**Two-robot picking cell for small food packs**

**Who needs it and why**
- Packaging plants sort closed food packs from a belt by hand and pull samples by hand. They want one cell that does both.

**What it does**
- Packs measure 110 × 70 × 14 mm and weigh 90 g. They arrive at the rear in single file, long way first, about 1,550 mm above the floor.
- A belt carries them at 0.4 m/s or more.
- One robot sorts packs, turning them to any angle, to two outlets. One is a box up to 350 mm high on the floor in front. The other is a surface 900 to 1,100 mm high behind, for a standing packer.
- The other robot takes samples and sets them down tilted, for an inspector to read.
- Packs that nobody picks leave at the belt's end.

**Targets**
- Volume: 12 cells a year.
- Sorting robot: 6 kg payload, a working circle of 1,200 mm at belt height, 120 mm of lift everywhere in it, and a short downward tool load of 300 N.
- Sampling robot: 5 kg at the tool face and a short downward load of 100 N.
- Size at rest, without fence: 3.2 × 3.0 m on the floor, 3.0 m high.
- Mass: up to 1,700 kg.

**Must fit**
- Tool faces of both robots: ISO 9409-1-31.5-4-M5.
- Supply: 400 V three-phase, 12 kVA; compressed air at 6 bar.
- Line signs readable from all four sides.

**Safety and surroundings**
- The plant supplies the fence and its door. Opening the door, or pressing an emergency stop near either robot, must stop both robots and the belt.
- The nip at the belt's discharge end is closed as EN 619 asks.
- Dry indoor hall, wiped clean.

**Design reasoning**

**Two jobs, two kinds of robot**

Sorting means many short moves over a flat area with the tool upright. Sampling is slower, but the pack must be tilted. For sorting I weigh a jointed arm against a delta. A small jointed arm swings some 15 kg of its own links. A delta keeps its three large motors still and hangs only about 9 kg of rods, wrist drive, platform and tool below its upper arms, so it takes the belt. It cannot tilt its tool, so a six-axis arm on a table at the belt's infeed end does the sampling.

The 300 N load equals 6 kg accelerated upward at about 4 g. I treat it as a peak, as I do the arm's 100 N.

**Packs in, packs out**

The belt's top is at 1,000 mm, which suits a standing packer. A trough sloping 35° brings packs down from 1,557 mm. It is 96 mm wide inside for a 70 mm pack. The rear tray's underside lies at 988 mm. The front chute also slopes 35° and ends 385 mm above the floor, over the 350 mm box. A slide at the belt's end takes what is missed. Its edge stands 3 mm off the belt and closes the nip.

**Sizing the delta from its circle**

Upper arms are 410 mm, rods 1,060 mm, and the shoulders stand 2,200 mm high. At the far edge of the 1,200 mm circle an arm hangs at 73°, inside its 90° limit. With 900 mm rods it would need 99°. Lifted 120 mm, the arms rise to about 34° above level, against a limit of 40°.

The mass at the platform is about 14 kg: 6 kg of payload and 8 kg of platform, tool, wrist drive and half the rods. At the edge nearest one arm, that arm carries practically all of it at an effective lever of 0.41 m: 14 × 9.81 × 0.41 = 56 N m, plus 5 N m for the arm itself. A 4.8 N m servo through a 31:1 planetary gearbox gives about 140 N m continuously and 300 N m at peak. The 300 N load asks (300 + 78) × 0.41 + 5 = 160 N m, so it is allowed only briefly. At 4 g the whole 14 kg would ask 14 × 5 × 9.81 × 0.41 = 282 N m, before the inertia of arm and rotor, so the acceleration allowed with 6 kg is still to be worked out.

The upper arm is an I-section casting that tapers toward the elbow. At 200 mm from the shoulder, a peak of 300 × 210/410 = 154 N m on about 11 cm³ gives 14 MPa.

**Ball joints that cannot jump off**

Open ball cups held by springs can come apart in a collision. I enclose each 24 mm steel ball between an acetal liner and a screwed acetal lid. At the 300 N load one rod pulls about 190 N, or 0.63 MPa on some 300 mm² of acetal. The stud's 8 mm relief would see about 115 MPa even if its collar carried nothing; preload, notch and fatigue must be added before release. Captive rods can still spin, so two plates on pivots bridge each pair.

**Turning the pack**

A motor on the platform would add to the mass that moves furthest. A central shaft from the base would have to telescope by about 300 mm. Instead, a 200 W motor hangs from the bridge of one rod pair and drives a carbon shaft between the rods. That distance never changes, so the ball spline takes up only errors of length.

The shaft enters the platform through a universal joint good for 45°. At the far edge the rods lean 58°, so an upright pinion would fail. The pinion leans 30° toward the shaft instead. Bevel gears of 12 and 24 teeth double the torque to 4.6 N m. The tool turns 360° each way.

**Gripping one pack or four cups' worth**

Four 40 mm cups seal on about 35 mm. At 0.8 bar below atmosphere each holds 77 N, 308 N together. A pack covers one cup, so each stem has a 1.2 mm restrictor. Three open cups leak 3 × 12 = 36 l/min, and the ejector moves 140 at no vacuum. What vacuum is left must be read from its curve; a pack needs about 0.05 bar at 4 g, and 0.1 with double reserve.

**The sampling arm**

Its wrist reaches 704 mm from the base axis. J1 to J3 share one drive size, J4 to J6 a smaller one: frameless motors with strain-wave reducers. Their hollow shafts let leads and hose run inside, in stainless tubes filled to about a third and 39% at most.

J2 is the hard case. Stretched level, the links ask an estimated 59 N m, and 5 kg at 0.72 m adds 35, against 113 rated. J5's motor sits 120 mm back and drives through a toothed belt. In line it would stand out more than 150 mm; the belt cover ends at 126.

**A frame that stays still**

Four 160 mm square legs carry round rails and beams. Braces run at 45° from the middle of each beam. On the long sides they shorten the free leg from 1,763 to 975 mm and leave the space below open for tray and chute. Two 100 × 150 × 6 mm roof beams carry the delta; its 170 kg bends them about 0.06 mm. The sway as the delta accelerates has yet to be calculated. The signs are screwed to posts on top of the legs.

**Processes for twelve a year**

- **Frame and stands:** S235 tube, sawn and welded, with vent holes in closed tubes.
- **Conveyor sides, bed, troughs and the plate across the tray:** 304 sheet, laser-cut and folded at an inner radius of 1.5 times the thickness, for clean surfaces near food. Only the slide at the belt's end is folded from painted DC01.
- **Housings, upper arms, platform and arm links:** sand-cast A356. Quantities of 12 to 36 a year suit patterns, and cores make the hollow links. The shapes need about 1.5 to 2° of draft and, on most milled faces, 3 mm of stock.
- **The arm's caps and belt cover:** PA12, sintered from powder without a mould.
- **Bought:** servos, reducers, bearings, carbon tubes, drums, belts and controller.

**Supply and stopping**

The motors add up to 7.8 kW at their shafts, without losses and power factor. One controller feeds all ten axes and the belt. Either stop station, or the guard switch, opens both contactors, drops the brakes and vents the air. The stations sit 1,200 mm high on the front left and rear right legs.

**Assembly and service**

The frame is welded, painted and anchored first. Each shoulder drive is built as a cartridge and screwed into its housing. The delta is lifted under the roof plate, placed by two dowels and held by three M16 screws. This comes before the conveyor, while the floor below is still free. Then the conveyor and chutes go in, and the arm is built from its base outward. A hatch under each housing reaches the servo's plugs and clamping screw.

**Check against the brief**

- **Circle and lift:** met; the arms stay within their limits at both ends.
- **6 kg and 300 N:** met at the shoulders, the latter as a peak. The cups have almost no reserve at 300 N, where the trade asks for double, so a heavy load could be thrown off. They may carry only packs, each of which pulls 0.09 × 5 × 9.81 = 4.4 N at the same 4 g, against a cup's 77 N at 0.8 bar of vacuum; anything heavier needs a gripper that clamps it.
- **5 kg and 100 N:** met at the tool face; J2 needs 94 N m, and 131 N m briefly against a 178 N m peak. The fitted single cup holds only 77 N, so heavy loads need another gripper.
- **Belt speed:** met, 0.5 m/s against 0.4.
- **Turning, outlet heights, feed height, tool faces:** met: 360° each way, 385 and 990 mm, 1,557 mm, ISO 9409-1-31.5-4-M5.
- **Tilted samples:** the magazine slopes 37°, so packs slide down it. The arm's base, 18 mm high at its edge, stands 300 − 95 − 170 = 35 mm beyond the low end and stops them, still tilted; whether packs come to rest readable there is to be tested; if not, the magazine needs an end stop.
- **Signs:** a blank panel on each of the four sides; the lettering is still to be applied.
- **Size:** met, 2.87 × 2.69 m and 2.72 m high, within 3.2 × 3.0 × 3.0 m.
- **Mass:** 1,500 kg estimated; to be weighed.
- **Supply:** 400 V and 6 bar as asked; 12 kVA isn't shown until losses and peaks are summed, then measured in work.
- **Wiping clean:** not shown; the plant's cleaner must be tried on paint, plastics and the bare steel ball studs.
- **Stops and nip:** provided; the stop circuit is to be tested with the plant's door. Until the door's actuator is fitted, the cell runs only in set-up mode at 250 mm/s.
- **Volume:** met by the chosen processes; none of the parts made for the cell needs a permanent mould.

**Weak spots that remain**

- The universal joint turns unevenly when bent. The controller corrects for this and halves the turning speed beyond 25°.
- J2 has little continuous torque left when stretched, so the arm must accelerate gently there.
- A whole shoulder cartridge is changed together with its housing.
- The robots' outermost reaches overlap slightly and need a shared zone in the controller.
- The rear tray is level, and the delta sets packs down at least 0.6 m short of its rear end. Whether new packs can push the row out to the packer must be tested, since nobody may reach into the delta's space. An arm is long enough to do so, so a fixed plate, 200 mm high, crosses the tray in the fence's opening, 1,100 mm behind the delta's axis. It is welded onto the tray's 20 mm walls and leaves a slot of 18 mm for the 14 mm packs; 25 mm walls would leave 23 mm, and 20 is the most allowed. Fingers still pass, so it must stand at least 120 mm beyond the delta's reach. With an arm at its 90° limit and the cups 120 mm above the tray, the platform gets 794 mm to the rear, and a held pack's corner 135 mm further: 929 mm, which leaves 169. The test must include the plate.
- The conveyor sides rise only 5 mm above the belt, and the magazine has no end stop of its own. With friction below 545 / (778 + 440) = 0.45 a pack from the feed reaches the front side, which needs a higher guide there. How packs slide at both places must be tested.

To the buyer: the plate across the tray protects only if your fence closes round it and the tray, with gaps of at most 20 mm. The openings for the feed and the front chute have no such guard yet; their size and distance must be settled with you. I can't release the cell for work before that, because people could be hurt.

design.py (build123d, millimetres) builds the pieces and their assembly, and ends with product, the parts list, where each made piece names the folder of its shop programs. Its other words: bodies: what moves as one, the first standing still; joins: how the copies of a body hold; joints: a tree, each at 0 in the pose drawn; loops: pins that close a linkage; couples: gears, screws, belts and cables; cables: drawn only; order: each copy with the way it comes from, and how far; show: about six seconds of the product at work; stands: false if it is held, hung or bolted down; mounted: what a wall, door or bench holds; yearly: how many are made in a year; spec: the ratings, loads, sizes and flows of such a product; drives: what moves each axis; tools: tool points with their payload. Part 1 of 5:

FILE: design.py
"""Two-robot picking cell: a welded frame, a four-axis delta robot over a belt, and a six-axis arm at the belt's end."""
import functools
import math
from bisect import bisect
from collections import defaultdict, namedtuple
from contextlib import contextmanager
from itertools import accumulate, pairwise
from types import SimpleNamespace

from build123d import *


# ---- Frame
LEG, LEG_WALL = 160, 6
SPAN_X, SPAN_Y, HEIGHT = 1860, 1680, 2400
FOOT, FOOT_T, ANCHOR_AT, CAP_T = 330, 20, 130, 6
LEG_LENGTH = HEIGHT - CAP_T - FOOT_T
RAIL, RAIL_WALL, RAIL_Z, BEAM_Z = 152.4, 6, 555, 2318
BRACE, BRACE_WALL, BRACE_ANGLE, BRACE_GAP = 114.3, 5, 45, 62  # gap: from the beam's middle to where the two axes cross
ROOF_W, ROOF_H, ROOF_WALL, ROOF_LENGTH, ROOF_Y = 100, 150, 6, 1940, 270
ROOF_Z = BEAM_Z + RAIL / 2
MOUNT_D, MOUNT_T, MOUNT_OPENING, MOUNT_CIRCLE = 780, 20, 360, 680
BEAM_PAD = (460, 140, 12)  # on the middle of the front beam
SIGN_H, SIGN_T, SIGN_POST, SIGN_POST_WALL, SIGN_SCREWS = 320, 3, 50, 5, (60, 260)
SIGN_INSET, SIGN_POST_H = 7, 310  # inset: from a leg's outer faces to its sign post
SWITCH_Z, SWITCH_SCREWS, LEG_BOLTS, LEG_BOLT_Y = 1463, (-5, 45), (866, 970), 20
STATION_Z, STATION_SCREWS, STATION_L, STATION_ASIDE, GLAND_L = 1200, 300, 230, -27, 18  # the two stop stations, on the outer faces of two legs
CAMERA_X, EJECTOR_X, UNIT_SCREWS, UNIT_Z = -680, 560, 70, 70
PIN, MOUNT_DOWELS = 8, [(-300, 0), (300, 0)]  # the dowels that place both robots
VENT = 6  # lets the air out of a closed tube while it is welded

# ---- Conveyor, stands and chutes
BELT_Z, BELT_Y, BELT_W, BELT_T = 1000, -80, 480, 2
DRUM, DRUM_FACE, DRUM_FLATS, DRUM_X, IDLER_X, DRUM_WASHER_T = 81, 490, 20, 300, -1350, 12
DRUM_WASHER, TAKE_UP, TAKE_UP_BOLT, TAKE_UP_OUT = 40, 48, 70, 9  # from the idler to the block; from the web to the bolt
DRUM_Z = BELT_Z - BELT_T - DRUM / 2
SIDE_GAP, SIDE_T, SIDE_H, SIDE_LIP, SIDE_FOOT, SIDE_ENDS = 501, 3, 110, 30, 58, (-1400, 415)
SIDE_Z, SIDE_SCREW, SHEET = 895, 44, 2
BED_ENDS, BED_H = (-1300, 250), 30
TUBE, TUBE_WALL, TUBE_CAP, PAD, PAD_T = 80, 6, 4, 170, 10
STAND_X, STAND_Y, STRETCHER_Z, POST_H = (-1150, -330), (-355, 275), 220, 370
STAND_LEG = SIDE_Z - TUBE - PAD_T
TABLE_X, TABLE_W, TABLE_T, TABLE_ENDS, TABLE_LEGS = -1600, 340, 12, (-380, 440), (-340, 300)
TABLE_LEG = BELT_Z - TABLE_T - TUBE - PAD_T
STRUT, STRUT_WALL, STRUT_ANGLE, STRUT_Z = 50, 3, 40, 330
TRAY_X, TRAY_W, TRAY_H, TRAY_ENDS, TRAY_LEGS, TRAY_BEAM_FROM = -150, 300, 20, (250, 1400), (420, 1000), 380
TRAY_GUARD_Y, TRAY_GUARD_L, TRAY_GUARD_H = 1100, 120, 200  # it stands on the tray's walls, whose height so sets the slot for the packs: 20 at most
CHUTE_X, CHUTE_W, CHUTE_H, CHUTE_LENGTH, CHUTE_ANGLE = 130, 210, 35, 1080, 35
REST, REST_WALL, REST_LENGTH, CHUTE_SCREWS = 30, 4, 160, 55
SLIDE_LENGTH, SLIDE_H, SLIDE_ANGLE, SLIDE_SCREWS = 410, 60, 55, [(31, 24), (41, 46)]
SLIDE_GAP, SLIDE_BELOW = 3, 30  # its edge stands so far off the belt, so many degrees round the drum, and shuts the nip as EN 619 asks
TRACK_FOOT, TRACK_LENGTH, TRACK_H, TRACK_ANGLE, TRACK_SCREW_H = (110, 1012), 950, 50, 35, 28
MAGAZINE_Y, MAGAZINE_LENGTH, MAGAZINE_W, MAGAZINE_H, MAGAZINE_ANGLE, MAGAZINE_POST_Y = 170, 500, 140, 25, 37, 40
PACK, PACKS = (110, 70, 14), ((-900, -20), (-560, -170), (-400, -130), (-230, -140))
CONTROLLER, CONTROLLER_AT = (620, 480, 400), (380, 795)

# ---- Delta robot
SHOULDER_Z, SHOULDER_R, AZIMUTHS = 2200, 260, (10, 130, 250)
UPPER_ARM, ROD, ROD_SPACING, PLATFORM_R = 410, 1060, 140, 80
PLATFORM_AT = (-290, -20, 1335)
SHOULDER_RANGE, SHOULDER_MIDDLE, SHOULDER_RATIO = (-40, 90), 10, 31  # the platform covers a circle of 1350 for 200 of height, and of 790 for 300 more
BOWL_R, BOWL_CORNER, BOWL_BOTTOM, BOWL_WALL = 460, 180, -145, 9  # heights from the shoulder axes
BAY, DRIVE_SEAT, DRIVE_WALL, RIM_W, RIM_T = 45, 54, 72, 40, 22  # from an upper arm's middle plane
FLUTE_R, FLUTE_DEPTH, FLUTE_ARC, FLUTE_ANGLE = 60, 4, 221, 28  # down the middle of each housing: its round, depth, sweep, and where on the corner it is deepest
HATCH_R, HATCH_D, HATCH_COVER, HATCH_T, HATCH_CIRCLE, DRIVER_HOLE = 185, 130, 160, 3, 146, 14
PLATE_T, NOTCH_R, LEAD_R, BUMPER_R = 20, 380, 125, 350
PLATE_Z = ROOF_Z - MOUNT_T - PLATE_T
BOWL_TOP = PLATE_Z - SHOULDER_Z
DOME_R, DOME_H, DOME_BRIM, DOME_T, DOME_CIRCLE = 150, 90, 172, 2, 326
RING_D, RING_T, RING_SPIGOT, RING_DEPTH, RING_CIRCLE = 220, 12, 180, 10, 200
GEAR_FLANGE, GEAR_CIRCLE, GEAR_PILOT, GEAR_BODY, GEAR_REAR = 145, 135, 110, 118, -62  # planetary gearbox, size 025
OUTPUT_D, OUTPUT_CIRCLE, OUTPUT_Z, SEAL_D = 80, 63, 19, 100  # its ISO 9409 flange
SERVO, SERVO_CORNERS, SERVO_CIRCLE, SERVO_SPIGOT, SERVO_LENGTH, SERVO_SHAFT = 130, 168, 145, 110, 110, 22  # 130 frame servo
ADAPTER_T, ADAPTER_CIRCLE, ADAPTER_BORE = 30, 90, 64
CLAMP_L, CLAMP_SLIT, CLAMP_OUT, CLAMP_SEAT = 16, 1.5, 16.5, 6  # the gearbox's clamping hub; its screw's line from the axis, and the head's seat from the slit
DIAMOND, DIAMOND_SHANK, DIAMOND_HEAD, DIAMOND_LAND, DIAMOND_WAIST = 6, 10, 6, 1, 4  # the pin that clocks an upper arm
HUB_D, HUB_BACK, HUB_FLOOR, ELBOW_D = 100, -24, 14, 28
HUB_FACE = DRIVE_SEAT - OUTPUT_Z + 2
CABLE_EYES, EYE_RISE, HOSE_CLIPS, HOSE_OUT = ((290, -20.5), (360, -15.5)), 11, (150, 400, 660, 900), 20  # along an upper arm and a rod
ARM_ROWS = [(25, -38, 38, -21, 21, 3.5, 0), (70, -36, 36, -21, 21, 3.5, 0), (200, -27, 27, -18, 18, 3, 0), (340, -17, 17, -17, 17, 2.6, 0), (385, -13, 13, -22, 22, 2.6, 0), (412, -11, 11, -26, 26, 2.6, 0)]
BALL, BALL_PLAY, NECK, STUD_REACH, STUD_COLLAR, STUD_THREAD = 24, 0.05, 9, 28, 18, 13
BALL_CROWN, STUD_KEY = 11, 5  # the ball's flat, and the key of the socket in it
STUD_FACE = ROD_SPACING / 2 - STUD_REACH
EYE_D, EYE_FACES, LINER_D, LINER_H, LID_THREAD = 42, (-6.5, 11), 29, 4, 30  # the ball swivels 41 degrees each way
ROD_D, ROD_BORE, EYE_SHANK, GLUE_LAP, GLUE_GAP = 20, 16, 28, 30, 0.1
COLLAR_D, PIVOT, BUSH_D, BRIDGE_T, BRIDGE_W, BRIDGE_GAP, SPACER_AT = 28, 8, 10, 5, 22, 28.2, 30
BRIDGE_AT, WRIST_ARM = (ROD / 2, 170, ROD / 2), 1  # from the elbow; the wrist motor hangs from the rear bridge
HANGER_L, HANGER_T, HANGER_SPACER, TIE_STUD, WRIST_BOX_L, WRIST_RATIO = 48, 5, 22, 10, 44, 5
SPLINE_D, SPLINE_L, SPLINE_NUT, SPLINE_NUT_L, SPLINE_FLANGE, SPLINE_FLANGE_T, SPLINE_CIRCLE = 16, 100, 31, 50, 51, 7, 40  # ball spline, size 16
SPLINE_AT, HEAD_L = 212, 62
YOKE_D, YOKE_L, YOKE_THROAT, YOKE_BORE, YOKE_PIN = 28, 30, 15, 12, 23
YOKE_ROOM, YOKE_ROOM_FLOOR = 66, 8  # the platform's counterbore in which the upper yoke leans over, and its floor above the cross
MODULE, PINION_TEETH, WHEEL_TEETH, SHAFT_ANGLE, TOOTH_FACE, BACKLASH = 3, 12, 24, 30, 10, 0.2
PINION_CONE = math.atan(math.sin(math.radians(SHAFT_ANGLE)) / (WHEEL_TEETH / PINION_TEETH + math.cos(math.radians(SHAFT_ANGLE))))
WHEEL_CONE = math.radians(SHAFT_ANGLE) - PINION_CONE
CONE_LENGTH = MODULE * PINION_TEETH / 2 / math.sin(PINION_CONE)
PINION_HEEL = round(CONE_LENGTH * math.cos(PINION_CONE) - PLATFORM_R / math.sin(math.radians(SHAFT_ANGLE)), 1)
WHEEL_HEEL = round(CONE_LENGTH * math.cos(WHEEL_CONE) - PLATFORM_R / math.tan(math.radians(SHAFT_ANGLE)), 1)
PINION_RACE, PINION_RACE_W, RACE_FLANGE, RACE_FLANGE_T, RACE_SHOULDER = 28, 8, 30.25, 2.25, 16.5  # flanged ball bearing F6001
PINION_FLOOR, WHEEL_HUB, WHEEL_ROOM, KEY, KEYWAY_TO = -54, 6, -33, 6, 12.8
PLATFORM_TOP, CASE_BOTTOM, CASE_R, CASE_NOSE, COVER_T, FLANGE_Z = 8, -74, 56, (48, 32), 14, -102
CASE_SEAL, CASE_SEAL_W, FILLER_Z = 35, 5, -46
COVER_SCREWS, COVER_DOWELS = [(-36, 35), (-36, -35), (44, 28.5), (44, -28.5)], [(0, 50), (0, -50)]
TOOL_CIRCLE, TOOL_SPIGOT, TOOL_SPIGOT_L, TOOL_RECESS, TOOL_RECESS_DEPTH = 31.5, 40, 6, 20, 5  # ISO 9409-1-31.5-4-M5
MANIFOLD_R, MANIFOLD_W, MANIFOLD_T, CUP_R, GALLERY_Z = 90, 28, 20, 70, -9.5
STEM_D, STEM_L, CUP_D, CUP_H = 14, 70, 40, 45
STEM_TOP, STEM_FLATS, BARB_AT, MANIFOLD_RECESS, BUSH_NOSE, O_RING = 7.5, 12, 6, 4, 1.5, (15, 2)

# ---- Six-axis arm
ARM_AT, ARM_HEADING, ARM_POSE = (TABLE_X, TABLE_LEGS[1], BELT_Z), -90, (15, 30, -8, 0, 60, 0)
J2_HEIGHT, J2_OFFSET, J3_LENGTH, J4_OFFSET, J5_LENGTH, J6_LENGTH = 330, 75, 300, 75, 320, 90
ARM_RANGES = ((-170, 170), (-60, 140), (-238, 150), (-190, 190), (-120, 120), (-360, 360))
ARM_SPEEDS = (350, 350, 400, 450, 450, 720)
BASE_W, BASE_T, BASE_BOLTS, COLUMN_D, SOCKET_AT = 190, 18, 78, 146, (-92, 48)
BASE_DOWELS = [(BASE_BOLTS, 55), (-BASE_BOLTS, -55)]
J1_SEAT, J2_SEAT, J4_SEAT, J5_SEAT, J6_SEAT = 190, 49, 104, 70, 48  # where each reducer's flange lies
LINK_WALL, STOCK, DRAFT, PRINT = 5.5, 3, 2, 30  # of the castings; print: how far a core stands out
SHOULDER_TOP, BARREL_BACK, LOWER_ARM_BACK, FOREARM_FRONT, WRIST_BACK = 180, -92, 132, 238, 48
ELBOW_TOP, WRIST_REAR = (12, -124), -60  # the hand holes over the plugs of J4 and J6
FLANGE_D, FLANGE_HUB_T, FLANGE_CIRCLE, FLANGE_PILOT = 62, 8, 55, 22
CHEEK_FACE, J5_MOTOR_X, MOTOR_PLATE_T, CHEEK_LEAD_X = 84, 200, 6, 153
BELT_COVER_SCREWS, BELT_COVER_H = [(x, z) for x in (230, 286) for z in (-36, 36)], 42
PULLEY_TEETH, PULLEY_D, PULLEY_W, PULLEY_AT = 40, 37.4, 12, 86  # HTD 3M
SHOULDER_ROWS = [(-STOCK, -63, 63, -63, 63, 2, 0), (12, -63, 65, -63, 63, 2, 0), (60, -62, 100, -60, 60, 2.5, 0), (110, -56, 122, -57, 57, 3, 0), (172, -52, 118, -55, 55, 3, 0)]
LOWER_ARM_ROWS = [(-63, -63, 63, 78, 128, 4, 103), (15, -62, 62, 78, 128, 4, 103), (150, -50, 46, 79, 126, 3.5, 103), (285, -58, 58, 78, 128, 4, 103), (359, -59, 59, 78, 128, 4, 103)]
ELBOW_ROWS = [(-58, -104, 40, -55, 55, 3, 0), (10, -120, 48, -56, 56, 3, 0), (55, -123, 15, -53, 53, 2.7, 0), (90, -121, -22, -47, 47, 2.2, 0), (108, -119, -31, -44, 44, 2, 0)]
FOREARM_ROWS = [(121, -46, 46, -46, 46, 2, 0), (134, -48, 46, -46, 46, 2, 0), (165, -66, 45, -45, 45, 3, 0), (205, -72, 43, -44, 44, 4, 0), (FOREARM_FRONT - 2, -72, 41, -43, 43, 4, 0)]
CHEEK_ROWS = [(134, -CHEEK_FACE - 5, -49, -48, 48, 6, 0), (250, -CHEEK_FACE - 5, -49, -48, 48, 6, 0), (368, -CHEEK_FACE - 5, -49, -48, 48, 6, 0)]
WRIST_ROWS = [(WRIST_REAR + 2, -45, 45, -45, 45, 2.2, 0), (0, -46, 46, -46, 46, 2.2, 0), (40, -44, 44, -44, 44, 2, 0), (52, -43, 43, -43, 43, 2, 0)]

# ---- Drives built from parts: LARGE for J1 to J3, SMALL for J4 to J6 and the delta's wrist
LARGE = SimpleNamespace(
    name="Large", can=85, stator=69, stack=40, rotor=44, seat=34, bore=26, bearing="6806", brake=14, tie=4, tie_circle=77, tie_length=85,
    flange=110, flange_t=12, circle=100, bolt=5, bolt_length=20, pilot=86, rear=14, front=22, rollers=(85, 3, 9), output=66, output_circle=50, output_bolt=6, output_bolts=6,
    boss=126, land=16, floor=12, dowel=6, cap=88, cap_circle=77, cap_screw=4, opening=66, bush_press=0.15, ratio=80, rated=113, peak=178)
SMALL = SimpleNamespace(
    name="Small", can=62, stator=50, stack=20, rotor=33, seat=24, bore=17, bearing="6804", brake=12, tie=3, tie_circle=56, tie_length=65,
    flange=79, flange_t=6, circle=71, bolt=4, bolt_length=14, pilot=63, rear=12, front=17, rollers=(50, 5, 10), output=46, output_circle=34, output_bolt=5, output_bolts=4,
    boss=92, land=13, floor=8, dowel=4, cap=64, cap_circle=55, cap_screw=3, opening=46, bush_press=0.1, ratio=50, rated=18, peak=44)
NOSE, FLAT_DEPTH, FLAT_FROM, ENCODER_T, PILOT, CABLE_TUBE_WALL, LEAD_HOLE = 20, 0.6, 8, 9, 2, 0.5, 5
FLOAT, SPRING_H, SPRING_T, SPRING_BITE = 0.5, 2, 0.35, 0.2  # the room before the floating bearing; the wave washer behind it: its room, its strip, and how far it presses in
BUSH_L, BUSH_SOCKET, BUSH_FLARE = 8, 5, 2  # on the ends of the cable tubes
BUSH_PLAY = 0.2  # off such a bush's outside, which swells on its tube and with the motor's heat
PLUG_D, PLUG_H, PLUG_SCREW, EAR_T, EAR_ANGLE, EARTH_ANGLE = 11, 16, -10, 3, 70, 105  # on a motor's back
RING_SCREW_ANGLE, RING_SCREW_AT, RING_SCREW_L = 285, 3.2, 4
BOARD, BOARD_T, BOARD_HOLES, BOARD_SPACER = (90, 62), 1.6, [(x, y) for x in (-40, 40) for y in (-26, 26)], 8
BOARD_CORNER, BOARD_INLET, BOARD_OUTLETS = 2, (-36, 0), [(x, y) for y in (25, -25) for x in (-22, 0, 22)]
BOTTOM_D, BOTTOM_T, BOTTOM_CIRCLE, BOTTOM_RECESS = 156, 4, 144, 8

# ---- Standard parts
BEARINGS = {"6804": (20, 32, 7), "6805": (25, 37, 7), "6806": (30, 42, 7)}
PITCH = {2: 0.4, 3: 0.5, 4: 0.7, 5: 0.8, 6: 1, 8: 1.25, 10: 1.5, 12: 1.75, 16: 2}
CLEAR = {3: 3.4, 4: 4.5, 5: 5.5, 6: 6.6, 8: 9, 10: 11, 12: 13.5, 16: 17.5}
SOCKET_HEAD = {3: 5.5, 4: 7, 5: 8.5, 6: 10, 8: 13, 10: 16, 12: 18, 16: 24}
BUTTON_HEAD = {3: 5.7, 4: 7.6, 5: 9.5, 6: 10.5, 8: 14, 10: 17.5}
NUT, BOLT_HEAD = {6: (10, 5.2), 8: (13, 6.8)}, {8: (13, 5.3), 16: (24, 10)}  # across flats, high
PRESS, SLIP, EDGE = 0.02, 0.04, 0.4  # on a shaft's diameter; lead-in chamfer
SLOT_PLAY, SLOT_TRAVEL = 0.02, 1  # a dowel's room in a locating slot: across it, and each way along it
BREAK = 0.3  # the chamfer, made by hand, on the cut edges of what is too large to tumble
RACE_FIT = 0.015  # a small bearing's seat is so much under its outer ring, as N7, or over it where the ring floats, as H7

for size in (LARGE, SMALL):
    size.shaft, size.race, size.width = BEARINGS[size.bearing]
    size.wall = size.width + SPRING_H
    size.stator_z = -size.wall - 2
    size.can_end = size.stator_z - size.stack - 4
    size.brake_z = size.can_end - size.wall
    size.encoder_z = size.brake_z - size.brake
    size.shaft_end, size.bush_z, size.end = size.encoder_z - 5.5, size.encoder_z - 6, size.encoder_z - ENCODER_T
    size.spigot, size.lead_r, size.tube = size.race + 8, size.stator / 2 - 4, size.bore - 1
    size.encoder, size.plug_r, size.bush = 2 * size.lead_r - 6, size.lead_r + 3, size.tube + 4
    size.code = size.encoder - 6
    size.rim, size.face, size.top = size.front + 1, size.front + 3, size.front + 3 + PILOT

STEEL, STAINLESS, ALUMINIUM, CAST, ALLOY = "mild steel S235", "stainless steel 304", "aluminium 6061-T6", "aluminium A356", "alloy steel 42CrMo4"
CARBON = "PA6-GF30"
BLUE, WHITE, PALE, YELLOW, NAVY = "#0b55a0 paint", "#f2f2f0 paint", "#d6d8d6 paint", "#d8c53a paint", "#12284a paint"


# ======== Ways of building ========
PIECES, SHAPES = {}, {}
BELOW, ABOVE = (Align.CENTER, Align.CENTER, Align.MAX), (Align.CENTER, Align.CENTER, Align.MIN)
CENTRE, FLIP = [(0, 0)], Rot(180, 0, 0)
Cut = namedtuple("Cut", "kind place points d depth pitch cored", defaults=(0, 0))


def sin(degrees):
    return math.sin(math.radians(degrees))


def cos(degrees):
    return math.cos(math.radians(degrees))


def tan(degrees):
    return math.tan(math.radians(degrees))


def listed(name, make, entry):
    PIECES[name], SHAPES[name] = entry, functools.cache(make)
    return SHAPES[name]


def made(material, finish, **more):
    """Lists make_<piece>() as a piece that the shop makes."""
    return lambda make: listed(make.__name__[5:].replace("_", " ").capitalize(), make, dict(folder=make.__name__[5:], material=material, finish=finish, **more))


def bought(what, finish, grams, material="steel C45", **more):
    """Lists make_<piece>() as a bought part."""
    return lambda make: listed(make.__name__[5:].replace("_", " ").capitalize(), make, dict(bought=what, finish=finish, grams=grams, material=material, **more))


def facing(at, out, x=None):
    """A place on a face: z points out of it."""
    return Location(Plane(origin=at, x_dir=x, z_dir=out))


def level(z):
    return Pos(0, 0, z)


def under(z):
    return Pos(0, 0, z) * FLIP


def spot(place, x=0, y=0, z=0):
    return (place * Pos(x, y, z)).position


def way(place, x=0, y=0, z=1):
    return spot(place, x, y, z) - place.position


def ring(count, circle, start=0):
    return [(circle / 2 * cos(start + 360 * k / count), circle / 2 * sin(start + 360 * k / count)) for k in range(count)]


def drilled(place, points, d, depth):
    return Cut("drill", place, points, d, depth)


def reamed(place, points, d, depth):
    return Cut("ream", place, points, d, depth)


def slotted(place, point, toward, d, depth):
    """A dowel's hole, drawn out toward the dowel or pilot that places the piece: it only keeps the piece from turning."""
    along = (Vector(*toward) - Vector(*point)).normalized() * SLOT_TRAVEL
    return Cut("slot", place, [tuple(Vector(*point) + along * s)[:2] for s in (-1, 1)], d + SLOT_PLAY, depth)


def tapped(place, points, d, depth, pitch=0, through=False):
    pitch = pitch or PITCH[d]
    return Cut("tap", place, points, d, depth + 2.5 * pitch * through, pitch)


def sunk(place, points, d, depth):
    """A flat-bottomed seat for a screw's head."""
    return Cut("sink", place, points, d, depth)


def faced(place, d, stock=STOCK + 2, cored=0):
    """Takes off what stands above the place, d across."""
    return Cut("face", place * level(stock), CENTRE, d, stock, 0, cored)


def bored(place, d, depth, cored=0):
    return Cut("bore", place, CENTRE, d, depth, 0, cored)


def seated(place, d, depth, cored=0):
    """An H7 bore with a lead-in."""
    return Cut("seat", place, CENTRE, d, depth, 0, cored)


def lead_in(place, d):
    """The chamfer at the far end of a through seat."""
    return Cut("lead", place, CENTRE, d, EDGE)


def machine(cuts):
    """Takes the round cuts out of the part that is being built."""
    for cut in cuts:
        if cut.kind == "slot":
            with BuildSketch() as slot:
                SlotCenterPoint((Vector(*cut.points[0]) + Vector(*cut.points[1])) / 2, cut.points[1], cut.d)
            extrude(cut.place * slot.sketch, -cut.depth, mode=Mode.SUBTRACT)
            continue
        with Locations(*[cut.place * Pos(x, y) for x, y in cut.points]):
            Cylinder(cut.d / 2, cut.depth, align=BELOW, mode=Mode.SUBTRACT)
            if cut.kind == "tap":
                Cylinder((cut.d - cut.pitch) / 2, cut.depth + 2.5 * cut.pitch, align=BELOW, mode=Mode.SUBTRACT)
            if cut.kind in ("seat", "lead"):
                Cone(cut.d / 2 - 0.1, cut.d / 2 + EDGE, EDGE + 0.1, align=BELOW, mode=Mode.SUBTRACT)


def thread(male, d, pitch, start, end):
    return {"male": male, "d": d, "pitch": pitch, "from": list(start), "to": list(end)}


def threads(cuts):
    return [thread(False, c.d, c.pitch, spot(c.place, x, y), spot(c.place, x, y, -c.depth)) for c in cuts if c.kind == "tap" for x, y in c.points]


def steps(start, *lands):
    """A stepped outline (r, z) from z = start: each land is (diameter, the z at which it ends)."""
    ends = [start, *(z for _, z in lands)]
    return [(d / 2, z) for (d, _), span in zip(lands, pairwise(ends)) for z in span]


def half_section(outside, inside=None, edge=EDGE):
    """The face that a round piece is revolved from, square outer corners chamfered. Both outlines rise in z; (r, z, radius) is reached by an arc."""
    inside = inside or [(0, outside[0][1]), (0, outside[-1][1])]
    back = [(*p[:2], *(-r for r in q[2:])) for p, q in zip(inside[::-1], [(), *inside[:0:-1]])]
    corners = [p for p, q in zip(outside + back, back[-1:] + outside + back) if p[:2] != q[:2]]
    points = []
    for a, b, c in zip(corners[-1:] + corners, corners, corners[1:] + corners):
        u, v, here = Vector(*b[:2]) - Vector(*a[:2]), Vector(*c[:2]) - Vector(*b[:2]), Vector(*b[:2])
        if edge and b[0] > 0 and len(b) == len(c) == 2 and min(u.length, v.length) > 2.2 * edge and u.normalized().cross(v.normalized()).Z > 0.999:
            points += [tuple(here - u.normalized() * edge)[:2], tuple(here + v.normalized() * edge)[:2]]
        else:
            points.append(b)
    with BuildSketch(Plane.XZ) as sketch:
        with BuildLine():
            for a, b in pairwise(points + points[:1]):
                if len(b) == 3:
                    RadiusArc(a[:2], b[:2], -b[2])
                else:
                    Line(a[:2], b)
        make_face()
    return sketch.sketch


def turned(outside, inside=None, cuts=(), edge=EDGE):
    with BuildPart() as piece:
        revolve(half_section(outside, inside, edge), Axis.Z)
        machine(cuts)
    return piece.part


def sleeve(outer, inner, z0, z1, cuts=(), edge=EDGE):
    return turned(steps(z0, (outer, z1)), steps(z0, (inner, z1)), cuts, edge)


def is_corner(solid, edge):
    first, second = (f.normal_at(edge @ 0.5) for f in solid.faces() if any(edge.is_same(e) for e in f.edges()))
    return first.dot(second) < 0.99


def break_edges(piece, wall):
    """Chamfers the cut edges of the sheet or tube that is being built, on both sides of its wall."""
    chamfer([edge for edge in piece.edges() if abs(edge.length - wall) > 0.01 and is_corner(piece.part, edge)], BREAK)


def plate(width, depth, thickness, corner, cuts=(), deburred=False):
    with BuildPart() as piece:
        with BuildSketch():
            RectangleRounded(width, depth, corner)
        extrude(amount=thickness)
        if deburred:
            break_edges(piece, thickness)
        machine(cuts)
    return piece.part


def box_tube(width, depth, wall, length, cuts=(), mitres=(0, 0), deburred=False):
    """Along z from 0, corners of twice the wall; a mitre leans the end about y."""
    with BuildPart() as piece:
        with BuildSketch(Plane.XY.offset(-width)):
            RectangleRounded(width, depth, 2 * wall)
            RectangleRounded(width - 2 * wall, depth - 2 * wall, wall, mode=Mode.SUBTRACT)
        extrude(amount=length + 2 * width)
        split(bisect_by=Plane((0, 0, 0), z_dir=(-tan(mitres[0]), 0, 1)), keep=Keep.TOP)
        split(bisect_by=Plane((0, 0, length), z_dir=(-tan(mitres[1]), 0, 1)), keep=Keep.BOTTOM)
        if deburred:
            break_edges(piece, wall)
        machine(cuts)
    return piece.part


def vent(across, along):
    return [drilled(facing((across / 2, 0, along), (1, 0, 0)), CENTRE, VENT, 12)]


def fold_section(points, t, plane):
    """Sheet that lies left of the line through the points, bent at each with an inner radius of 1.5 t."""
    line = [Vector(*p) for p in points]
    left = [Vector(0, 0, 1).cross((b - a).normalized()) for a, b in pairwise(line)]
    other = [p + (m + n) * (t / (1 + m.dot(n))) for p, m, n in zip(line, left[:1] + left, left + left[-1:])]
    with BuildSketch() as sketch:
        with BuildLine():
            Polyline(*line, *other[::-1], close=True)
        make_face()
        for p, q, (m, n) in zip(line[1:], other[1:], pairwise(left)):
            for corner, radius in zip((p, q) if m.cross(n).Z > 0 else (q, p), (2.5 * t, 1.5 * t)):
                fillet(sketch.vertices().sort_by_distance(corner)[0], radius)
    return plane * sketch.sketch


def channel(width, height, length, cuts=(), t=SHEET):
    """A folded trough along x from 0, its underside on z = 0."""
    with BuildPart() as piece:
        extrude(fold_section([(-width / 2, height), (-width / 2, 0), (width / 2, 0), (width / 2, height)], t, Plane.YZ), length, dir=(1, 0, 0))
        break_edges(piece, t)
        machine(cuts)
    return piece.part


def drafted(d, z0, z1, at=(0, 0)):
    """A round boss that narrows from z0, the parting side, to d at z1."""
    foot = d / 2 + abs(z1 - z0) * tan(DRAFT)
    return Solid.make_cone(foot, d / 2, abs(z1 - z0), Plane((*at, z0), x_dir=(1, 0, 0), z_dir=(0, 0, z1 - z0)))


def rod(place, d, z0, z1):
    return Solid.make_cylinder(d / 2, z1 - z0, Plane(place * level(z0)))


def casting(skin, core, cuts):
    with BuildPart() as piece:
        add(skin)
        if core:
            add(core, mode=Mode.SUBTRACT)
        machine(cuts)
    return piece.part


def section(x, y0, y1, z0, z1, n, mid, slope):
    """The outline across X at x: y0 to y1 wide at height mid, z0 to z1 high. n: 2 an ellipse, 6 nearly square. Both halves lean in from mid by slope, the draft."""
    y, half, edges = (y0 + y1) / 2, (y1 - y0) / 2, []
    for high in (z1 - mid, z0 - mid):
        lean = min(slope * abs(high), 0.6 * half)
        turns = [k * math.pi / 400 for k in range(401)]
        rise = [abs(math.sin(t)) ** (2 / n) if 0 < k < 400 else 0 for k, t in enumerate(turns)]
        fine = [Vector(x, y + (half - lean * r) * math.copysign(abs(math.cos(t)) ** (2 / n), math.cos(t)), mid + high * r) for t, r in zip(turns, rise)]
        run = [0, *accumulate((b - a).length for a, b in pairwise(fine))]
        spots = [(bisect(run, s := run[-1] * k / 12) - 1, s) for k in range(1, 12)]
        points = [fine[0], *(fine[i] + (fine[i + 1] - fine[i]) * ((s - run[i]) / (run[i + 1] - run[i])) for i, s in spots), fine[-1]]
        ways = [Vector(0, -lean, side * high).normalized() * (run[-1] / 12) for side in (1, -1)]
        edges.append(Edge.make_spline(points, ways, parameters=list(range(13)), scale=False))
    return Wire(edges)


def rounded(row, depth, how):
    """Rows that close an end over depth: a "dome", a barrel about "y" or "z", or "flat" with an edge of that radius."""
    x, y0, y1, z0, z1, n, mid = row
    y, out = (y0 + y1) / 2, []
    for f in (0.12, 0.2, 0.3, 0.4, 0.5, 0.6, 0.7, 0.8, 0.87, 0.93, 0.97, 0.99, 1):
        fy, fz = {"dome": (f, f), "y": (1, f), "z": (f, 1 - (1 - f) ** 4 * 1.3), "flat": (1, 1)}[how]
        edge = abs(depth) * (1 - f) * (how == "flat")
        out.append((x + depth * (1 - math.sqrt(1 - f * f)), y + (y0 - y) * fy + edge, y + (y1 - y) * fy - edge, mid + (z0 - mid) * fz + edge, mid + (z1 - mid) * fz - edge, n, mid))
    return out


def even(rows):
    """Rows at even steps, on curves that pass through the given ones and never overshoot them."""
    gaps = [math.hypot(b[0] - a[0], max(abs(v - u) for u, v in zip(a[1:5], b[1:5]))) for a, b in pairwise(rows)]
    rates = [[(v - u) / h for u, v in zip(a, b)] for (a, b), h in zip(pairwise(rows), gaps)]
    slopes = [rates[0], *([2 * p * q / (p + q) if p * q > 0 else 0 for p, q in zip(a, b)] for a, b in pairwise(rates)), rates[-1]]
    out, count = [], min(max(round(sum(gaps) / 15), 20), 40)
    for i in range(count):
        s, k = i * sum(gaps) / (count - 1), 0
        while k < len(gaps) - 1 and s > gaps[k]:
            s, k = s - gaps[k], k + 1
        t, h = s / gaps[k], gaps[k]
        out.append([(1 + 2 * t) * (1 - t) ** 2 * a + t * (1 - t) ** 2 * h * p + t * t * (3 - 2 * t) * b + t * t * (t - 1) * h * q for a, b, p, q in zip(rows[k], rows[k + 1], slopes[k], slopes[k + 1])])
    return out


def neighbours(rows):
    return list(zip(rows[:1] + rows[:-1], rows[1:] + rows[-1:]))


def body(rows, wall=0, start=None, end=None):
    """A smooth solid along X through rows (x, y0, y1, z0, z1, n, mid); with wall, the room inside it. start, end: (depth, how) closes that end."""
    rows = [(r[0], *(r[i] + wall * math.hypot(1, (b[i] - a[i]) / (b[0] - a[0])) * (1 if i % 2 else -1) for i in range(1, 5)), *r[5:]) for r, (a, b) in zip(rows, neighbours(rows))]
    for side, how in ((1, start), (-1, end)):
        first, *rest = rows[::side]
        if how:
            rows = (rounded((first[0] + side * wall, *first[1:]), side * max(how[0] - wall, 1), how[1]) + rest)[::side]
    rows = even(rows)
    steep = [min(math.hypot(1, max(abs(b[1] - a[1]), abs(b[2] - a[2])) / (b[0] - a[0])), 4) for a, b in neighbours(rows)]
    return Solid.make_loft([section(*r, tan(DRAFT) * s) for r, s in zip(rows, steep)])


# ======== Standard parts ========
def make_screw(standard, m, length):
    with BuildPart() as screw:
        if standard == "ISO4762":
            revolve(half_section(steps(-length, (m, 0), (SOCKET_HEAD[m], m)), edge=m / 10), Axis.Z)
        elif standard == "ISO7380":
            revolve(half_section([*steps(-length, (m, 0), (BUTTON_HEAD[m], m / 12)), (0.4 * m, 0.55 * m, 1.1 * m)], edge=m / 10), Axis.Z)
        else:
            revolve(half_section(steps(-length, (m, 0)), edge=m / 16), Axis.Z)
        if standard == "ISO4017":
            with BuildSketch():
                RegularPolygon(BOLT_HEAD[m][0] / 2, 6, major_radius=False)
            extrude(amount=BOLT_HEAD[m][1])
        elif standard != "ROD":
            with BuildSketch(Plane.XY.offset(screw.part.bounding_box().max.Z)):
                RegularPolygon(m * {"ISO4762": 0.4, "ISO7380": 0.31, "ISO4026": 0.25}[standard], 6, major_radius=False)
            extrude(amount=-m * (0.55 if standard == "ISO4762" else 0.35), mode=Mode.SUBTRACT)
    return screw.part


def make_nut(m, flats, height):
    with BuildPart() as nut:
        with BuildSketch():
            RegularPolygon(flats / 2, 6, major_radius=False)
            Circle(m / 2, mode=Mode.SUBTRACT)
        extrude(amount=height)
    return nut.part


def standard(name, what, make, **more):
    if name not in PIECES:
        listed(name, make, {"bought": what, **more})
    return name


def screw(m, length, kind="Cap screw"):
    norm = {"Cap screw": "ISO4762", "Button screw": "ISO7380", "Bolt": "ISO4017", "Plug": "ISO4026", "Stud": "ROD"}[kind]
    return standard(f"{kind} M{m}x{length}", f"{norm} M{m}x{length}", lambda: make_screw(norm, m, length))


def nut(m):
    return standard(f"Nut M{m}", f"ISO4032 M{m}", lambda: make_nut(m, *NUT[m]))


def dowel(d, length):
    return standard(f"Dowel {d}x{length}", f"ISO2338 {d}x{length}", lambda: turned(steps(0, (d, length))))


def o_ring(bore, cord):
    return standard(f"O-ring {bore}x{cord}", f"ORING {bore}x{cord}", lambda: Torus((bore + cord) / 2, cord / 2))


def grommet(hole, wall, bore):
    return turned(steps(-wall - 2, (hole + 3, -wall), (hole, 0), (hole + 5, 2)), steps(-wall - 2, (bore, 2)))


def bearing(number):
    bore, outside, width = BEARINGS[number]
    split_at = bore + 0.32 * (outside - bore)
    what, more = (f"ball bearing {number} 2RS, {bore} x {outside} x {width}", dict(finish="steel", material="bearing steel 100Cr6", grams=12)) if bore > 25 else (f"BEARING {number}", {})
    return (standard(f"Bearing {number} inner ring", what, lambda: sleeve(split_at, bore, 0, width, edge=0.3), **more),
            standard(f"Bearing {number} outer ring", what, lambda: sleeve(outside, split_at + 0.5, 0, width, edge=0.3), **more))


# ======== Frame ========
CORNERS = [(-1, -1), (1, -1), (1, 1), (-1, 1)]
LONG_RAIL, SHORT_RAIL = SPAN_X - LEG, SPAN_Y - LEG
LONG_SIGN, SHORT_SIGN = SPAN_X + LEG - 2 * (SIGN_INSET - SIGN_T), SPAN_Y + LEG - 2 * SIGN_INSET
TRACK_SIDES = (STAND_X[0] + TUBE / 2, -(SPAN_X + LEG) / 2)
TRACK_W = TRACK_SIDES[1] - TRACK_SIDES[0]
TRACK_PLACE = Pos(sum(TRACK_SIDES) / 2, *TRACK_FOOT) * Rot(0, 0, 90) * Rot(0, -TRACK_ANGLE, 0)
TRACK_SCREWS = [round((y - TRACK_FOOT[0] + TRACK_SCREW_H * sin(TRACK_ANGLE)) / cos(TRACK_ANGLE)) for y in (STAND_Y[1], SPAN_Y / 2)]
POST_SCREW, LEG_SCREW = (spot(TRACK_PLACE, s, 0, TRACK_SCREW_H) for s in TRACK_SCREWS)
LEG_FACE = facing((LEG / 2, 0, -FOOT_T), (1, 0, 0), (0, 1, 0))
SWITCH_LEAD, LEAD_OUT, GROMMET, EARTH_FACE = (sum(SWITCH_SCREWS) / 2, SWITCH_Z - 50), 60, 16, facing((0, LEG / 2, 180), (0, 1, 0), (-1, 0, 0))
STATION_FACE, STATION_HOLES = facing((0, LEG / 2, STATION_Z - FOOT_T), (0, 1, 0), (0, 0, 1)), ring(2, STATION_SCREWS)
LEG_CUTS = [tapped(EARTH_FACE, CENTRE, 6, LEG_WALL, through=True),  # vents the leg, then takes the earth screw
            tapped(STATION_FACE, STATION_HOLES, 5, LEG_WALL, through=True)]
FRONT_LEG_CUTS = [drilled(facing((-LEG / 2, 0, LEAD_OUT), (-1, 0, 0)), CENTRE, GROMMET, 12),
                  tapped(LEG_FACE, [(y, SWITCH_Z) for y in SWITCH_SCREWS], 5, LEG_WALL, through=True),
                  tapped(LEG_FACE, [(LEG_BOLT_Y, z) for z in LEG_BOLTS], 10, LEG_WALL, through=True),
                  drilled(LEG_FACE, [SWITCH_LEAD], GROMMET, 12)]
REAR_LEG_CUTS = [tapped(facing((-LEG / 2, LEG_SCREW.Y - SPAN_Y / 2, LEG_SCREW.Z - FOOT_T), (-1, 0, 0)), CENTRE, 6, LEG_WALL, through=True)]
FOOT_CUTS = [tapped(level(FOOT_T), [(ANCHOR_AT, 0)], 16, FOOT_T, through=True)]
SIGN_POST_CUTS = [tapped(facing((x * SIGN_POST / 2, y * SIGN_POST / 2, 0), (x, y, 0), (0, 0, 1)), [(z, 0) for z in SIGN_SCREWS], 5, SIGN_POST_WALL, through=True) for x, y in ((1, 0), (0, 1))]
REST_CUTS = [tapped(facing((REST / 2, 0, REST_LENGTH / 2), (1, 0, 0), (0, 0, 1)), [(-CHUTE_SCREWS, 0), (CHUTE_SCREWS, 0)], 4, REST_WALL, through=True)]
HOUSING_SCREWS = [(round((BOWL_R - 22) * cos(a)), round((BOWL_R - 22) * sin(a))) for a in (14, 60, 106)] + [(195, 66), (-40, 202)]
PLATE_SCREWS = [tuple(spot(Rot(0, 0, a), x, y))[:2] for a in AZIMUTHS for x, y in HOUSING_SCREWS]
MOUNT_SCREWS = ring(3, MOUNT_CIRCLE, 90)
ROOF_CUTS = [tapped(facing((ROOF_W / 2, UNIT_Z - ROOF_H / 2, ROOF_LENGTH / 2), (1, 0, 0), (0, 0, 1)),
                    [(x + s * UNIT_SCREWS / 2, 0) for x in (CAMERA_X, EJECTOR_X) for s in (-1, 1)], 5, ROOF_WALL, through=True),
             drilled(facing((0, ROOF_H / 2, ROOF_LENGTH / 2), (0, 1, 0), (0, 0, -1)),  # passes the one housing screw that lies under a beam, and its key
                     [(round(x), round(y - ROOF_Y)) for x, y in PLATE_SCREWS if abs(y - ROOF_Y) < ROOF_W / 2], 20, ROOF_H)]


@made(STEEL, BLUE)
def make_leg():
    return box_tube(LEG, LEG, LEG_WALL, LEG_LENGTH, LEG_CUTS)


@made(STEEL, BLUE)
def make_front_leg():
    return box_tube(LEG, LEG, LEG_WALL, LEG_LENGTH, FRONT_LEG_CUTS)


@made(STEEL, BLUE)
def make_rear_leg():
    return box_tube(LEG, LEG, LEG_WALL, LEG_LENGTH, REAR_LEG_CUTS)


@made(STEEL, BLUE)
def make_leg_cap():
    return plate(LEG, LEG, CAP_T, 2 * LEG_WALL)


@made(STEEL, BLUE)
def make_foot():
    return plate(FOOT, FOOT, FOOT_T, 20, [drilled(level(FOOT_T), [(x * ANCHOR_AT, y * ANCHOR_AT) for x, y in CORNERS], 20, FOOT_T), *FOOT_CUTS], deburred=True)  # for M16 anchors


RAIL_CUTS = vent(RAIL, 50)


@made(STEEL, BLUE)
def make_long_rail():
    return sleeve(RAIL, RAIL - 2 * RAIL_WALL, 0, LONG_RAIL, RAIL_CUTS, 0)


@made(STEEL, BLUE)
def make_short_rail():
    return sleeve(RAIL, RAIL - 2 * RAIL_WALL, 0, SHORT_RAIL, RAIL_CUTS, 0)


LONG_BRACE, SHORT_BRACE = ((span / 2 - BRACE_GAP) / cos(BRACE_ANGLE) for span in (LONG_RAIL, SHORT_RAIL))
BRACE_TIP, BRACE_CUTS = 58, [drilled(Pos(300, 0, BRACE / 2), CENTRE, VENT, 12)]


def brace(length):
    """Along x from the beam's axis: coped to the beam at that end, mitred to the leg at the other."""
    with BuildPart() as piece:
        with BuildSketch(Plane.YZ):
            Circle(BRACE / 2)
            Circle(BRACE / 2 - BRACE_WALL, mode=Mode.SUBTRACT)
        extrude(amount=length + BRACE)
        split(bisect_by=Plane((length, 0, 0), z_dir=(cos(BRACE_ANGLE), 0, sin(BRACE_ANGLE))), keep=Keep.BOTTOM)
        Cylinder(RAIL / 2, 4 * BRACE, rotation=(0, 90 - BRACE_ANGLE, 0), mode=Mode.SUBTRACT)
        split(bisect_by=Plane.YZ.offset(BRACE_TIP))  # a root face for the weld
        machine(BRACE_CUTS)
    return piece.part


@made(STEEL, BLUE)
def make_long_brace():
    return brace(LONG_BRACE)


@made(STEEL, BLUE)
def make_short_brace():
    return brace(SHORT_BRACE)


@made(STEEL, BLUE)
def make_roof_beam():
    return box_tube(ROOF_W, ROOF_H, ROOF_WALL, ROOF_LENGTH, ROOF_CUTS)


@made(STEEL, BLUE)
def make_beam_pad():
    return plate(*BEAM_PAD, 10, deburred=True)


MOUNT_CUTS = [drilled(level(MOUNT_T), MOUNT_SCREWS, 18, MOUNT_T),
              reamed(level(MOUNT_T), MOUNT_DOWELS[:1], PIN, MOUNT_T), slotted(level(MOUNT_T), MOUNT_DOWELS[1], MOUNT_DOWELS[0], PIN, MOUNT_T + 0.5)]


@made(STEEL, BLUE)
def make_mounting_plate():
    with BuildPart() as piece:
        with BuildSketch():
            Circle(MOUNT_D / 2)
            Circle(MOUNT_OPENING / 2, mode=Mode.SUBTRACT)
            with Locations(*[p for p in PLATE_SCREWS if math.hypot(*p) < MOUNT_D / 2]):  # room for the heads of the housings' screws
                Circle(11, mode=Mode.SUBTRACT)
        extrude(amount=MOUNT_T)
        break_edges(piece, MOUNT_T)
        machine(MOUNT_CUTS)
    return piece.part


@made(STEEL, BLUE)
def make_sign_post():
    return box_tube(SIGN_POST, SIGN_POST, SIGN_POST_WALL, SIGN_POST_H, SIGN_POST_CUTS, deburred=True)


def sign_holes(span):
    return [(s * ((span + LEG - SIGN_POST) / 2 - SIGN_INSET), z - SIGN_H / 2) for s in (-1, 1) for z in SIGN_SCREWS]


@made("aluminium 5052-H32", WHITE)
def make_long_sign():
    return plate(LONG_SIGN, SIGN_H, SIGN_T, 3, [drilled(level(SIGN_T), sign_holes(SPAN_X), 7, SIGN_T)], deburred=True)


@made("aluminium 5052-H32", WHITE)
def make_short_sign():
    return plate(SHORT_SIGN, SIGN_H, SIGN_T, 3, [drilled(level(SIGN_T), sign_holes(SPAN_Y), 7, SIGN_T)], deburred=True)


@made(STEEL, BLUE)
def make_chute_rest():
    return box_tube(REST, REST, REST_WALL, REST_LENGTH, REST_CUTS)


def footed_unit(size, span, extra, aside=0):
    """A box on a foot strip with two screw holes; extra: (place, d, length) of its lens, buttons, plugs and fittings."""
    with BuildPart() as unit:
        with BuildSketch():
            SlotCenterToCenter(span, 18)
        extrude(amount=6)
        with Locations((0, aside)):
            Box(*size, align=ABOVE)
        fillet(unit.edges().group_by(Axis.Z)[-1], 3)
        for place, d, length in extra:
            add(rod(Pos(0, aside) * place, d, -1, length))
        machine([drilled(level(6), [(-span / 2, 0), (span / 2, 0)], CLEAR[5], 6)])
    return unit.part


@bought("coded guard switch 24 V, two channels, stainless housing", STAINLESS, 160, STAINLESS)
def make_guard_switch():
    return footed_unit((34, 36, 24), SWITCH_SCREWS[1] - SWITCH_SCREWS[0], [(facing((0, 18, 12), (0, 1, 0)), 12, 12)])


def gland(y, z):
    return facing((-STATION_L / 2, y, z), (-1, 0, 0))


MAINS_GLANDS, CONTROL_GLAND, STOP_GLAND = [gland(y, 62) for y in (-22, 22)], gland(-22, 24), gland(0, 30)


@bought("operator station: lockable main switch 400 V 25 A, emergency stop, reset button, key switch for set-up mode, socket for a teach pendant with enabling switch", "light grey paint", 1900, "steel DC01")
def make_operator_station():
    buttons = [(Pos(x, y, 85), d, high) for x, y, d, high in ((70, 0, 56, 30), (0, 0, 40, 32), (-70, -24, 22, 10), (-70, 24, 22, 18))]
    glands = [(place, d, GLAND_L) for place, d in zip((*MAINS_GLANDS, CONTROL_GLAND, gland(10, 24)), (32, 32, 16, 22))]
    return footed_unit((STATION_L, 100, 85), STATION_SCREWS, buttons + glands, STATION_ASIDE)


@bought("button station 24 V: emergency stop with two channels, hold and start buttons", "#e3c21c plastic", 520, "PC")
def make_stop_station():
    buttons = [(Pos(x, 0, 60), d, high) for x, d, high in ((70, 40, 32), (0, 22, 10), (-70, 22, 10))]
    return footed_unit((STATION_L, 70, 60), STATION_SCREWS, [*buttons, (STOP_GLAND, 16, GLAND_L)])


@bought("rubber grommet for a 16 mm hole in 6 mm wall", "black rubber", 3, "rubber EPDM")
def make_grommet():
    return grommet(GROMMET, LEG_WALL, 5.2)


LUG_T, LUG_REACH, LOCK_WASHER_T = 1.5, 26, 0.7


@bought("crimp ring lug M6 for 10 mm2", "tin", 4, "copper")
def make_earth_lug():
    with BuildPart() as lug:
        with BuildSketch():
            SlotCenterPoint((4, 0), (0, 0), 12)
            Circle(3.25, mode=Mode.SUBTRACT)
        extrude(amount=LUG_T)
        add(rod(facing((0, 0, 4), (1, 0, 0)), 7.6, 9, LUG_REACH))
    return lug.part


def lock_washer(outside, bore, t):
    with BuildPart() as washer:
        with BuildSketch():
            Circle(outside / 2)
            Circle(bore / 2, mode=Mode.SUBTRACT)
            with PolarLocations(outside / 2, 8):
                Rectangle(outside / 5.5, outside / 8, mode=Mode.SUBTRACT)
        extrude(amount=t)
    return washer.part


@bought("toothed lock washer DIN 6797 A 6.4", "zinc steel", 0.3)
def make_lock_washer():
    return lock_washer(11, 6.4, LOCK_WASHER_T)


@bought("vision camera 24 V 4 W with lens and ring light", "black paint", 420, ALUMINIUM)
def make_camera():
    return footed_unit((50, 80, 56), UNIT_SCREWS, [(facing((0, 40, 30), (0, 1, 0)), 44, 40), (facing((0, -40, 30), (0, -1, 0)), 14, 14)])


@bought("compact vacuum ejector 140 l/min with 24 V 2 W suction and blow-off valves and vacuum switch", "dark grey plastic", 380, "PA6-GF30")
def make_ejector():
    return footed_unit((44, 110, 60), UNIT_SCREWS, [(facing((0, 55, 30), (0, 1, 0)), 15, 14), *((facing((0, -55, z), (0, -1, 0)), 14, 14) for z in (16, 44))])


CONTROLLER_PLUGS, PLUG_REACH = [(x, z) for z in (80, 150) for x in range(-20, -271, -50)], 25


@bought("robot controller 400 V 12 kVA: ten servo amplifiers and a drum inverter with safe torque off, two drive contactors, safety relay, 24 V 10 A supply, fuses, earth bar, fan, air service unit and one vacuum ejector", "#2b2d2f paint", 100000, "steel DC01")
def make_controller():
    width, depth, height = CONTROLLER
    with BuildPart() as unit:
        Box(width - 20, depth - 20, 20, align=ABOVE)
        with Locations(level(20)):
            Box(width, depth, height - 20, align=ABOVE)
        fillet(unit.edges().filter_by(Axis.Z).group_by(Axis.Z)[-1], 8)
        with BuildSketch(Plane.XZ.offset(-depth / 2)):  # the door opens outside the frame
            with Locations((0, height / 2 + 10)):
                RectangleRounded(width - 40, height - 60, 8)
        extrude(amount=-8)
        with BuildSketch(Plane.XZ.offset(depth / 2)):  # cable sockets
            with Locations(*CONTROLLER_PLUGS):
                Circle(18)
        extrude(amount=PLUG_REACH)
        with BuildSketch(Plane.YZ.offset(width / 2)):  # louvres
            with Locations((0, height / 2)), GridLocations(190, 24, 2, 10):
                Rectangle(160, 9)
        extrude(amount=-5, mode=Mode.SUBTRACT)
    return unit.part


# ======== Conveyor, stands and chutes ========
STAND_MIDDLE, STAND_SPAN = sum(STAND_Y) / 2, STAND_Y[1] - STAND_Y[0]
CROSS_TUBE, CROSS_STRETCHER, LONG_STRETCHER = STAND_SPAN + TUBE, STAND_SPAN - TUBE, STAND_X[1] - STAND_X[0] - TUBE
TABLE_BEAM, TRAY_BEAM = TABLE_ENDS[1] - TABLE_ENDS[0] - 2 * TUBE_CAP, TRAY_ENDS[1] - TRAY_BEAM_FROM - TUBE_CAP

STRUT_LENGTH = (TABLE_LEGS[1] - TABLE_LEGS[0] - TUBE) / cos(STRUT_ANGLE)
SIDE_SCREWS = [BELT_Y + s * (SIDE_GAP / 2 + SIDE_SCREW) for s in (-1, 1)]
TUBE_FACE = facing((TUBE / 2, 0, 0), (1, 0, 0), (0, 0, 1))
TUBE_CUTS, STRUT_CUTS = vent(TUBE, 130), vent(STRUT, 130)
CROSS_TUBE_CUTS = [tapped(TUBE_FACE, [(y - STAND_Y[0] + TUBE / 2, 0) for y in SIDE_SCREWS], 6, TUBE_WALL, through=True), *vent(TUBE, CROSS_TUBE / 2)]
TRAY_BEAM_CUTS = [tapped(TUBE_FACE, [(y - TRAY_BEAM_FROM, 0) for y in (TRAY_LEGS[0], TRAY_ENDS[1] - 100)], 6, TUBE_WALL, through=True), drilled(facing((-TUBE / 2, 0, 300), (-1, 0, 0)), CENTRE, VENT, 12)]
TABLE_BEAM_CUTS = [drilled(facing((-TUBE / 2, 0, 300), (-1, 0, 0)), CENTRE, VENT, 12)]
POST_CUTS = [tapped(TUBE_FACE, [(POST_SCREW.Z - SIDE_Z, STAND_Y[1] - POST_SCREW.Y)], 6, TUBE_WALL, through=True), *vent(TUBE, 60)]
BASE_SCREWS = [(x * BASE_BOLTS, y * BASE_BOLTS) for x, y in CORNERS]
ARM_SEAT = Pos(0, ARM_AT[1] - sum(TABLE_ENDS) / 2, TABLE_T) * Rot(0, 0, ARM_HEADING)
TABLE_CUTS = [tapped(ARM_SEAT, BASE_SCREWS, 10, TABLE_T, through=True), reamed(ARM_SEAT, BASE_DOWELS, PIN - PRESS, TABLE_T)]
MAGAZINE_POST = (MAGAZINE_Y - MAGAZINE_POST_Y) * tan(MAGAZINE_ANGLE)
SLIDE_PLACE = Pos(DRUM_X, BELT_Y, DRUM_Z) * Rot(0, SLIDE_BELOW, 0) * Pos(DRUM / 2 + BELT_T + SLIDE_GAP, 0) * Rot(0, SLIDE_ANGLE - SLIDE_BELOW, 0)
SLIDE_PINS = [spot(SLIDE_PLACE, along, 0, high) for along, high in SLIDE_SCREWS]
REST_TOP = Vector(CHUTE_X, -SPAN_Y / 2 - (RAIL / 2 + REST) * sin(CHUTE_ANGLE), RAIL_Z + (RAIL / 2 + REST) * cos(CHUTE_ANGLE))
REST_ALONG = (SIDE_Z + SIDE_H - REST_TOP.Z) / sin(CHUTE_ANGLE)
CHUTE_PLACE = Pos(REST_TOP) * Rot(0, 0, -90) * Rot(0, CHUTE_ANGLE, 0) * Pos(-REST_ALONG, 0, 0)
LIP_SCREW_Y = BELT_Y - SIDE_GAP / 2 - SIDE_LIP + 10
CHUTE_TAB = Rot(0, -CHUTE_ANGLE, 0) * Pos(CHUTE_PLACE.position.Y - LIP_SCREW_Y, 0, SHEET)


@made(STEEL, BLUE)
def make_pad():
    return plate(PAD, PAD, PAD_T, 12, [drilled(level(PAD_T), ring(2, PAD, 45), 14, PAD_T)])  # for M12 anchors


@made(STEEL, BLUE)
def make_tube_cap():
    return plate(TUBE, TUBE, TUBE_CAP, 2 * TUBE_WALL)


@made(STEEL, BLUE)
def make_stand_leg():
    return box_tube(TUBE, TUBE, TUBE_WALL, STAND_LEG, TUBE_CUTS)


@made(STEEL, BLUE)
def make_cross_tube():
    return box_tube(TUBE, TUBE, TUBE_WALL, CROSS_TUBE, CROSS_TUBE_CUTS)


@made(STEEL, BLUE)
def make_cross_stretcher():
    return box_tube(TUBE, TUBE, TUBE_WALL, CROSS_STRETCHER, TUBE_CUTS)


@made(STEEL, BLUE)
def make_long_stretcher():
    return box_tube(TUBE, TUBE, TUBE_WALL, LONG_STRETCHER, TUBE_CUTS)


@made(STEEL, BLUE)
def make_post():
    return box_tube(TUBE, TUBE, TUBE_WALL, POST_H, POST_CUTS)


@made(STEEL, BLUE)
def make_table_leg():
    return box_tube(TUBE, TUBE, TUBE_WALL, TABLE_LEG, TUBE_CUTS)


@made(STEEL, BLUE)
def make_table_beam():
    return box_tube(TUBE, TUBE, TUBE_WALL, TABLE_BEAM, TABLE_BEAM_CUTS)


@made(STEEL, BLUE)
def make_table_strut():
    return box_tube(STRUT, STRUT, STRUT_WALL, STRUT_LENGTH, STRUT_CUTS, (-STRUT_ANGLE, -STRUT_ANGLE))


@made(STEEL, BLUE)
def make_tray_beam():
    return box_tube(TUBE, TUBE, TUBE_WALL, TRAY_BEAM, TRAY_BEAM_CUTS)


@made(STAINLESS, STAINLESS)
def make_table_top():
    return plate(TABLE_W, TABLE_ENDS[1] - TABLE_ENDS[0], TABLE_T, 15, TABLE_CUTS, deburred=True)


def conveyor_side(out):
    """A channel whose flanges point out (-1: to the front), with open slots for the drums' shafts. The web's inner face lies on y = 0, the foot on z = 0."""
    outline = [(out * SIDE_LIP, SIDE_H), (0, SIDE_H), (0, 0), (out * SIDE_FOOT, 0)][::out]
    web = Plane((0, 0, 0), x_dir=(1, 0, 0), z_dir=(0, -1, 0))
    with BuildPart() as piece:
        extrude(fold_section(outline, SIDE_T, Plane.YZ.offset(SIDE_ENDS[0])), SIDE_ENDS[1] - SIDE_ENDS[0], dir=(1, 0, 0))
        break_edges(piece, SIDE_T)
        with BuildSketch(web):
            for end, bottom in zip(SIDE_ENDS, (IDLER_X + 30, DRUM_X - 8)):
                SlotCenterPoint((end, DRUM_Z - SIDE_Z), (bottom, DRUM_Z - SIDE_Z), DRUM_FLATS + 0.4)
            with Locations(*[(pin.X, pin.Z - SIDE_Z) for pin in SLIDE_PINS]):
                Circle(CLEAR[8] / 2)
        extrude(amount=SIDE_T, both=True, mode=Mode.SUBTRACT)
        machine([drilled(level(SIDE_T), [(x, out * SIDE_SCREW) for x in STAND_X], 7.5, SIDE_T)])
        if out < 0:
            machine([drilled(level(SIDE_H), [(CHUTE_X + s * CHUTE_SCREWS, 10 - SIDE_LIP) for s in (-1, 1)], CLEAR[6], SIDE_T)])
    return piece.part


@made(STAINLESS, "#8d9094 stainless steel")
def make_front_side():
    return conveyor_side(-1)


@made(STAINLESS, "#8d9094 stainless steel")
def make_rear_side():
    return conveyor_side(1)


@made(STAINLESS, STAINLESS)
def make_bed():
    return channel(SIDE_GAP, BED_H, BED_ENDS[1] - BED_ENDS[0])


@made(STAINLESS, STAINLESS)
def make_chute():
    half, tab = CHUTE_W / 2 - 2.5 * SHEET, LIP_SCREW_Y + 12 - CHUTE_PLACE.position.Y
    with BuildPart() as piece:
        extrude(fold_section([(-tab * cos(CHUTE_ANGLE), -tab * sin(CHUTE_ANGLE)), (0, 0), (20, 0)], SHEET, Plane.XZ.offset(-half)), 2 * half, dir=(0, -1, 0))
        break_edges(piece, SHEET)
        add(channel(CHUTE_W, CHUTE_H, CHUTE_LENGTH - 12).moved(Pos(12, 0, 0)))
        machine([drilled(CHUTE_TAB, [(0, -CHUTE_SCREWS), (0, CHUTE_SCREWS)], 7, SHEET),
                 drilled(level(SHEET), [(REST_ALONG, -CHUTE_SCREWS), (REST_ALONG, CHUTE_SCREWS)], 5.5, SHEET)])
    return piece.part


@made("steel DC01", WHITE)
def make_end_slide():
    return channel(SIDE_GAP, SLIDE_H, SLIDE_LENGTH, [drilled(facing((0, -SIDE_GAP / 2, 0), (0, -1, 0), (1, 0, 0)), SLIDE_SCREWS, CLEAR[8], SIDE_GAP)])


@made(STAINLESS, STAINLESS)
def make_feed_track():
    walls = [[facing((s, side * TRACK_W / 2, TRACK_SCREW_H), (0, side, 0)) for side in (wall, -wall)] for s, wall in zip(TRACK_SCREWS, (1, -1))]
    return channel(TRACK_W, TRACK_H, TRACK_LENGTH, [drilled(wall, CENTRE, d, SHEET) for pair in walls for wall, d in zip(pair, (7.5, 18))])  # the wide holes pass the driver
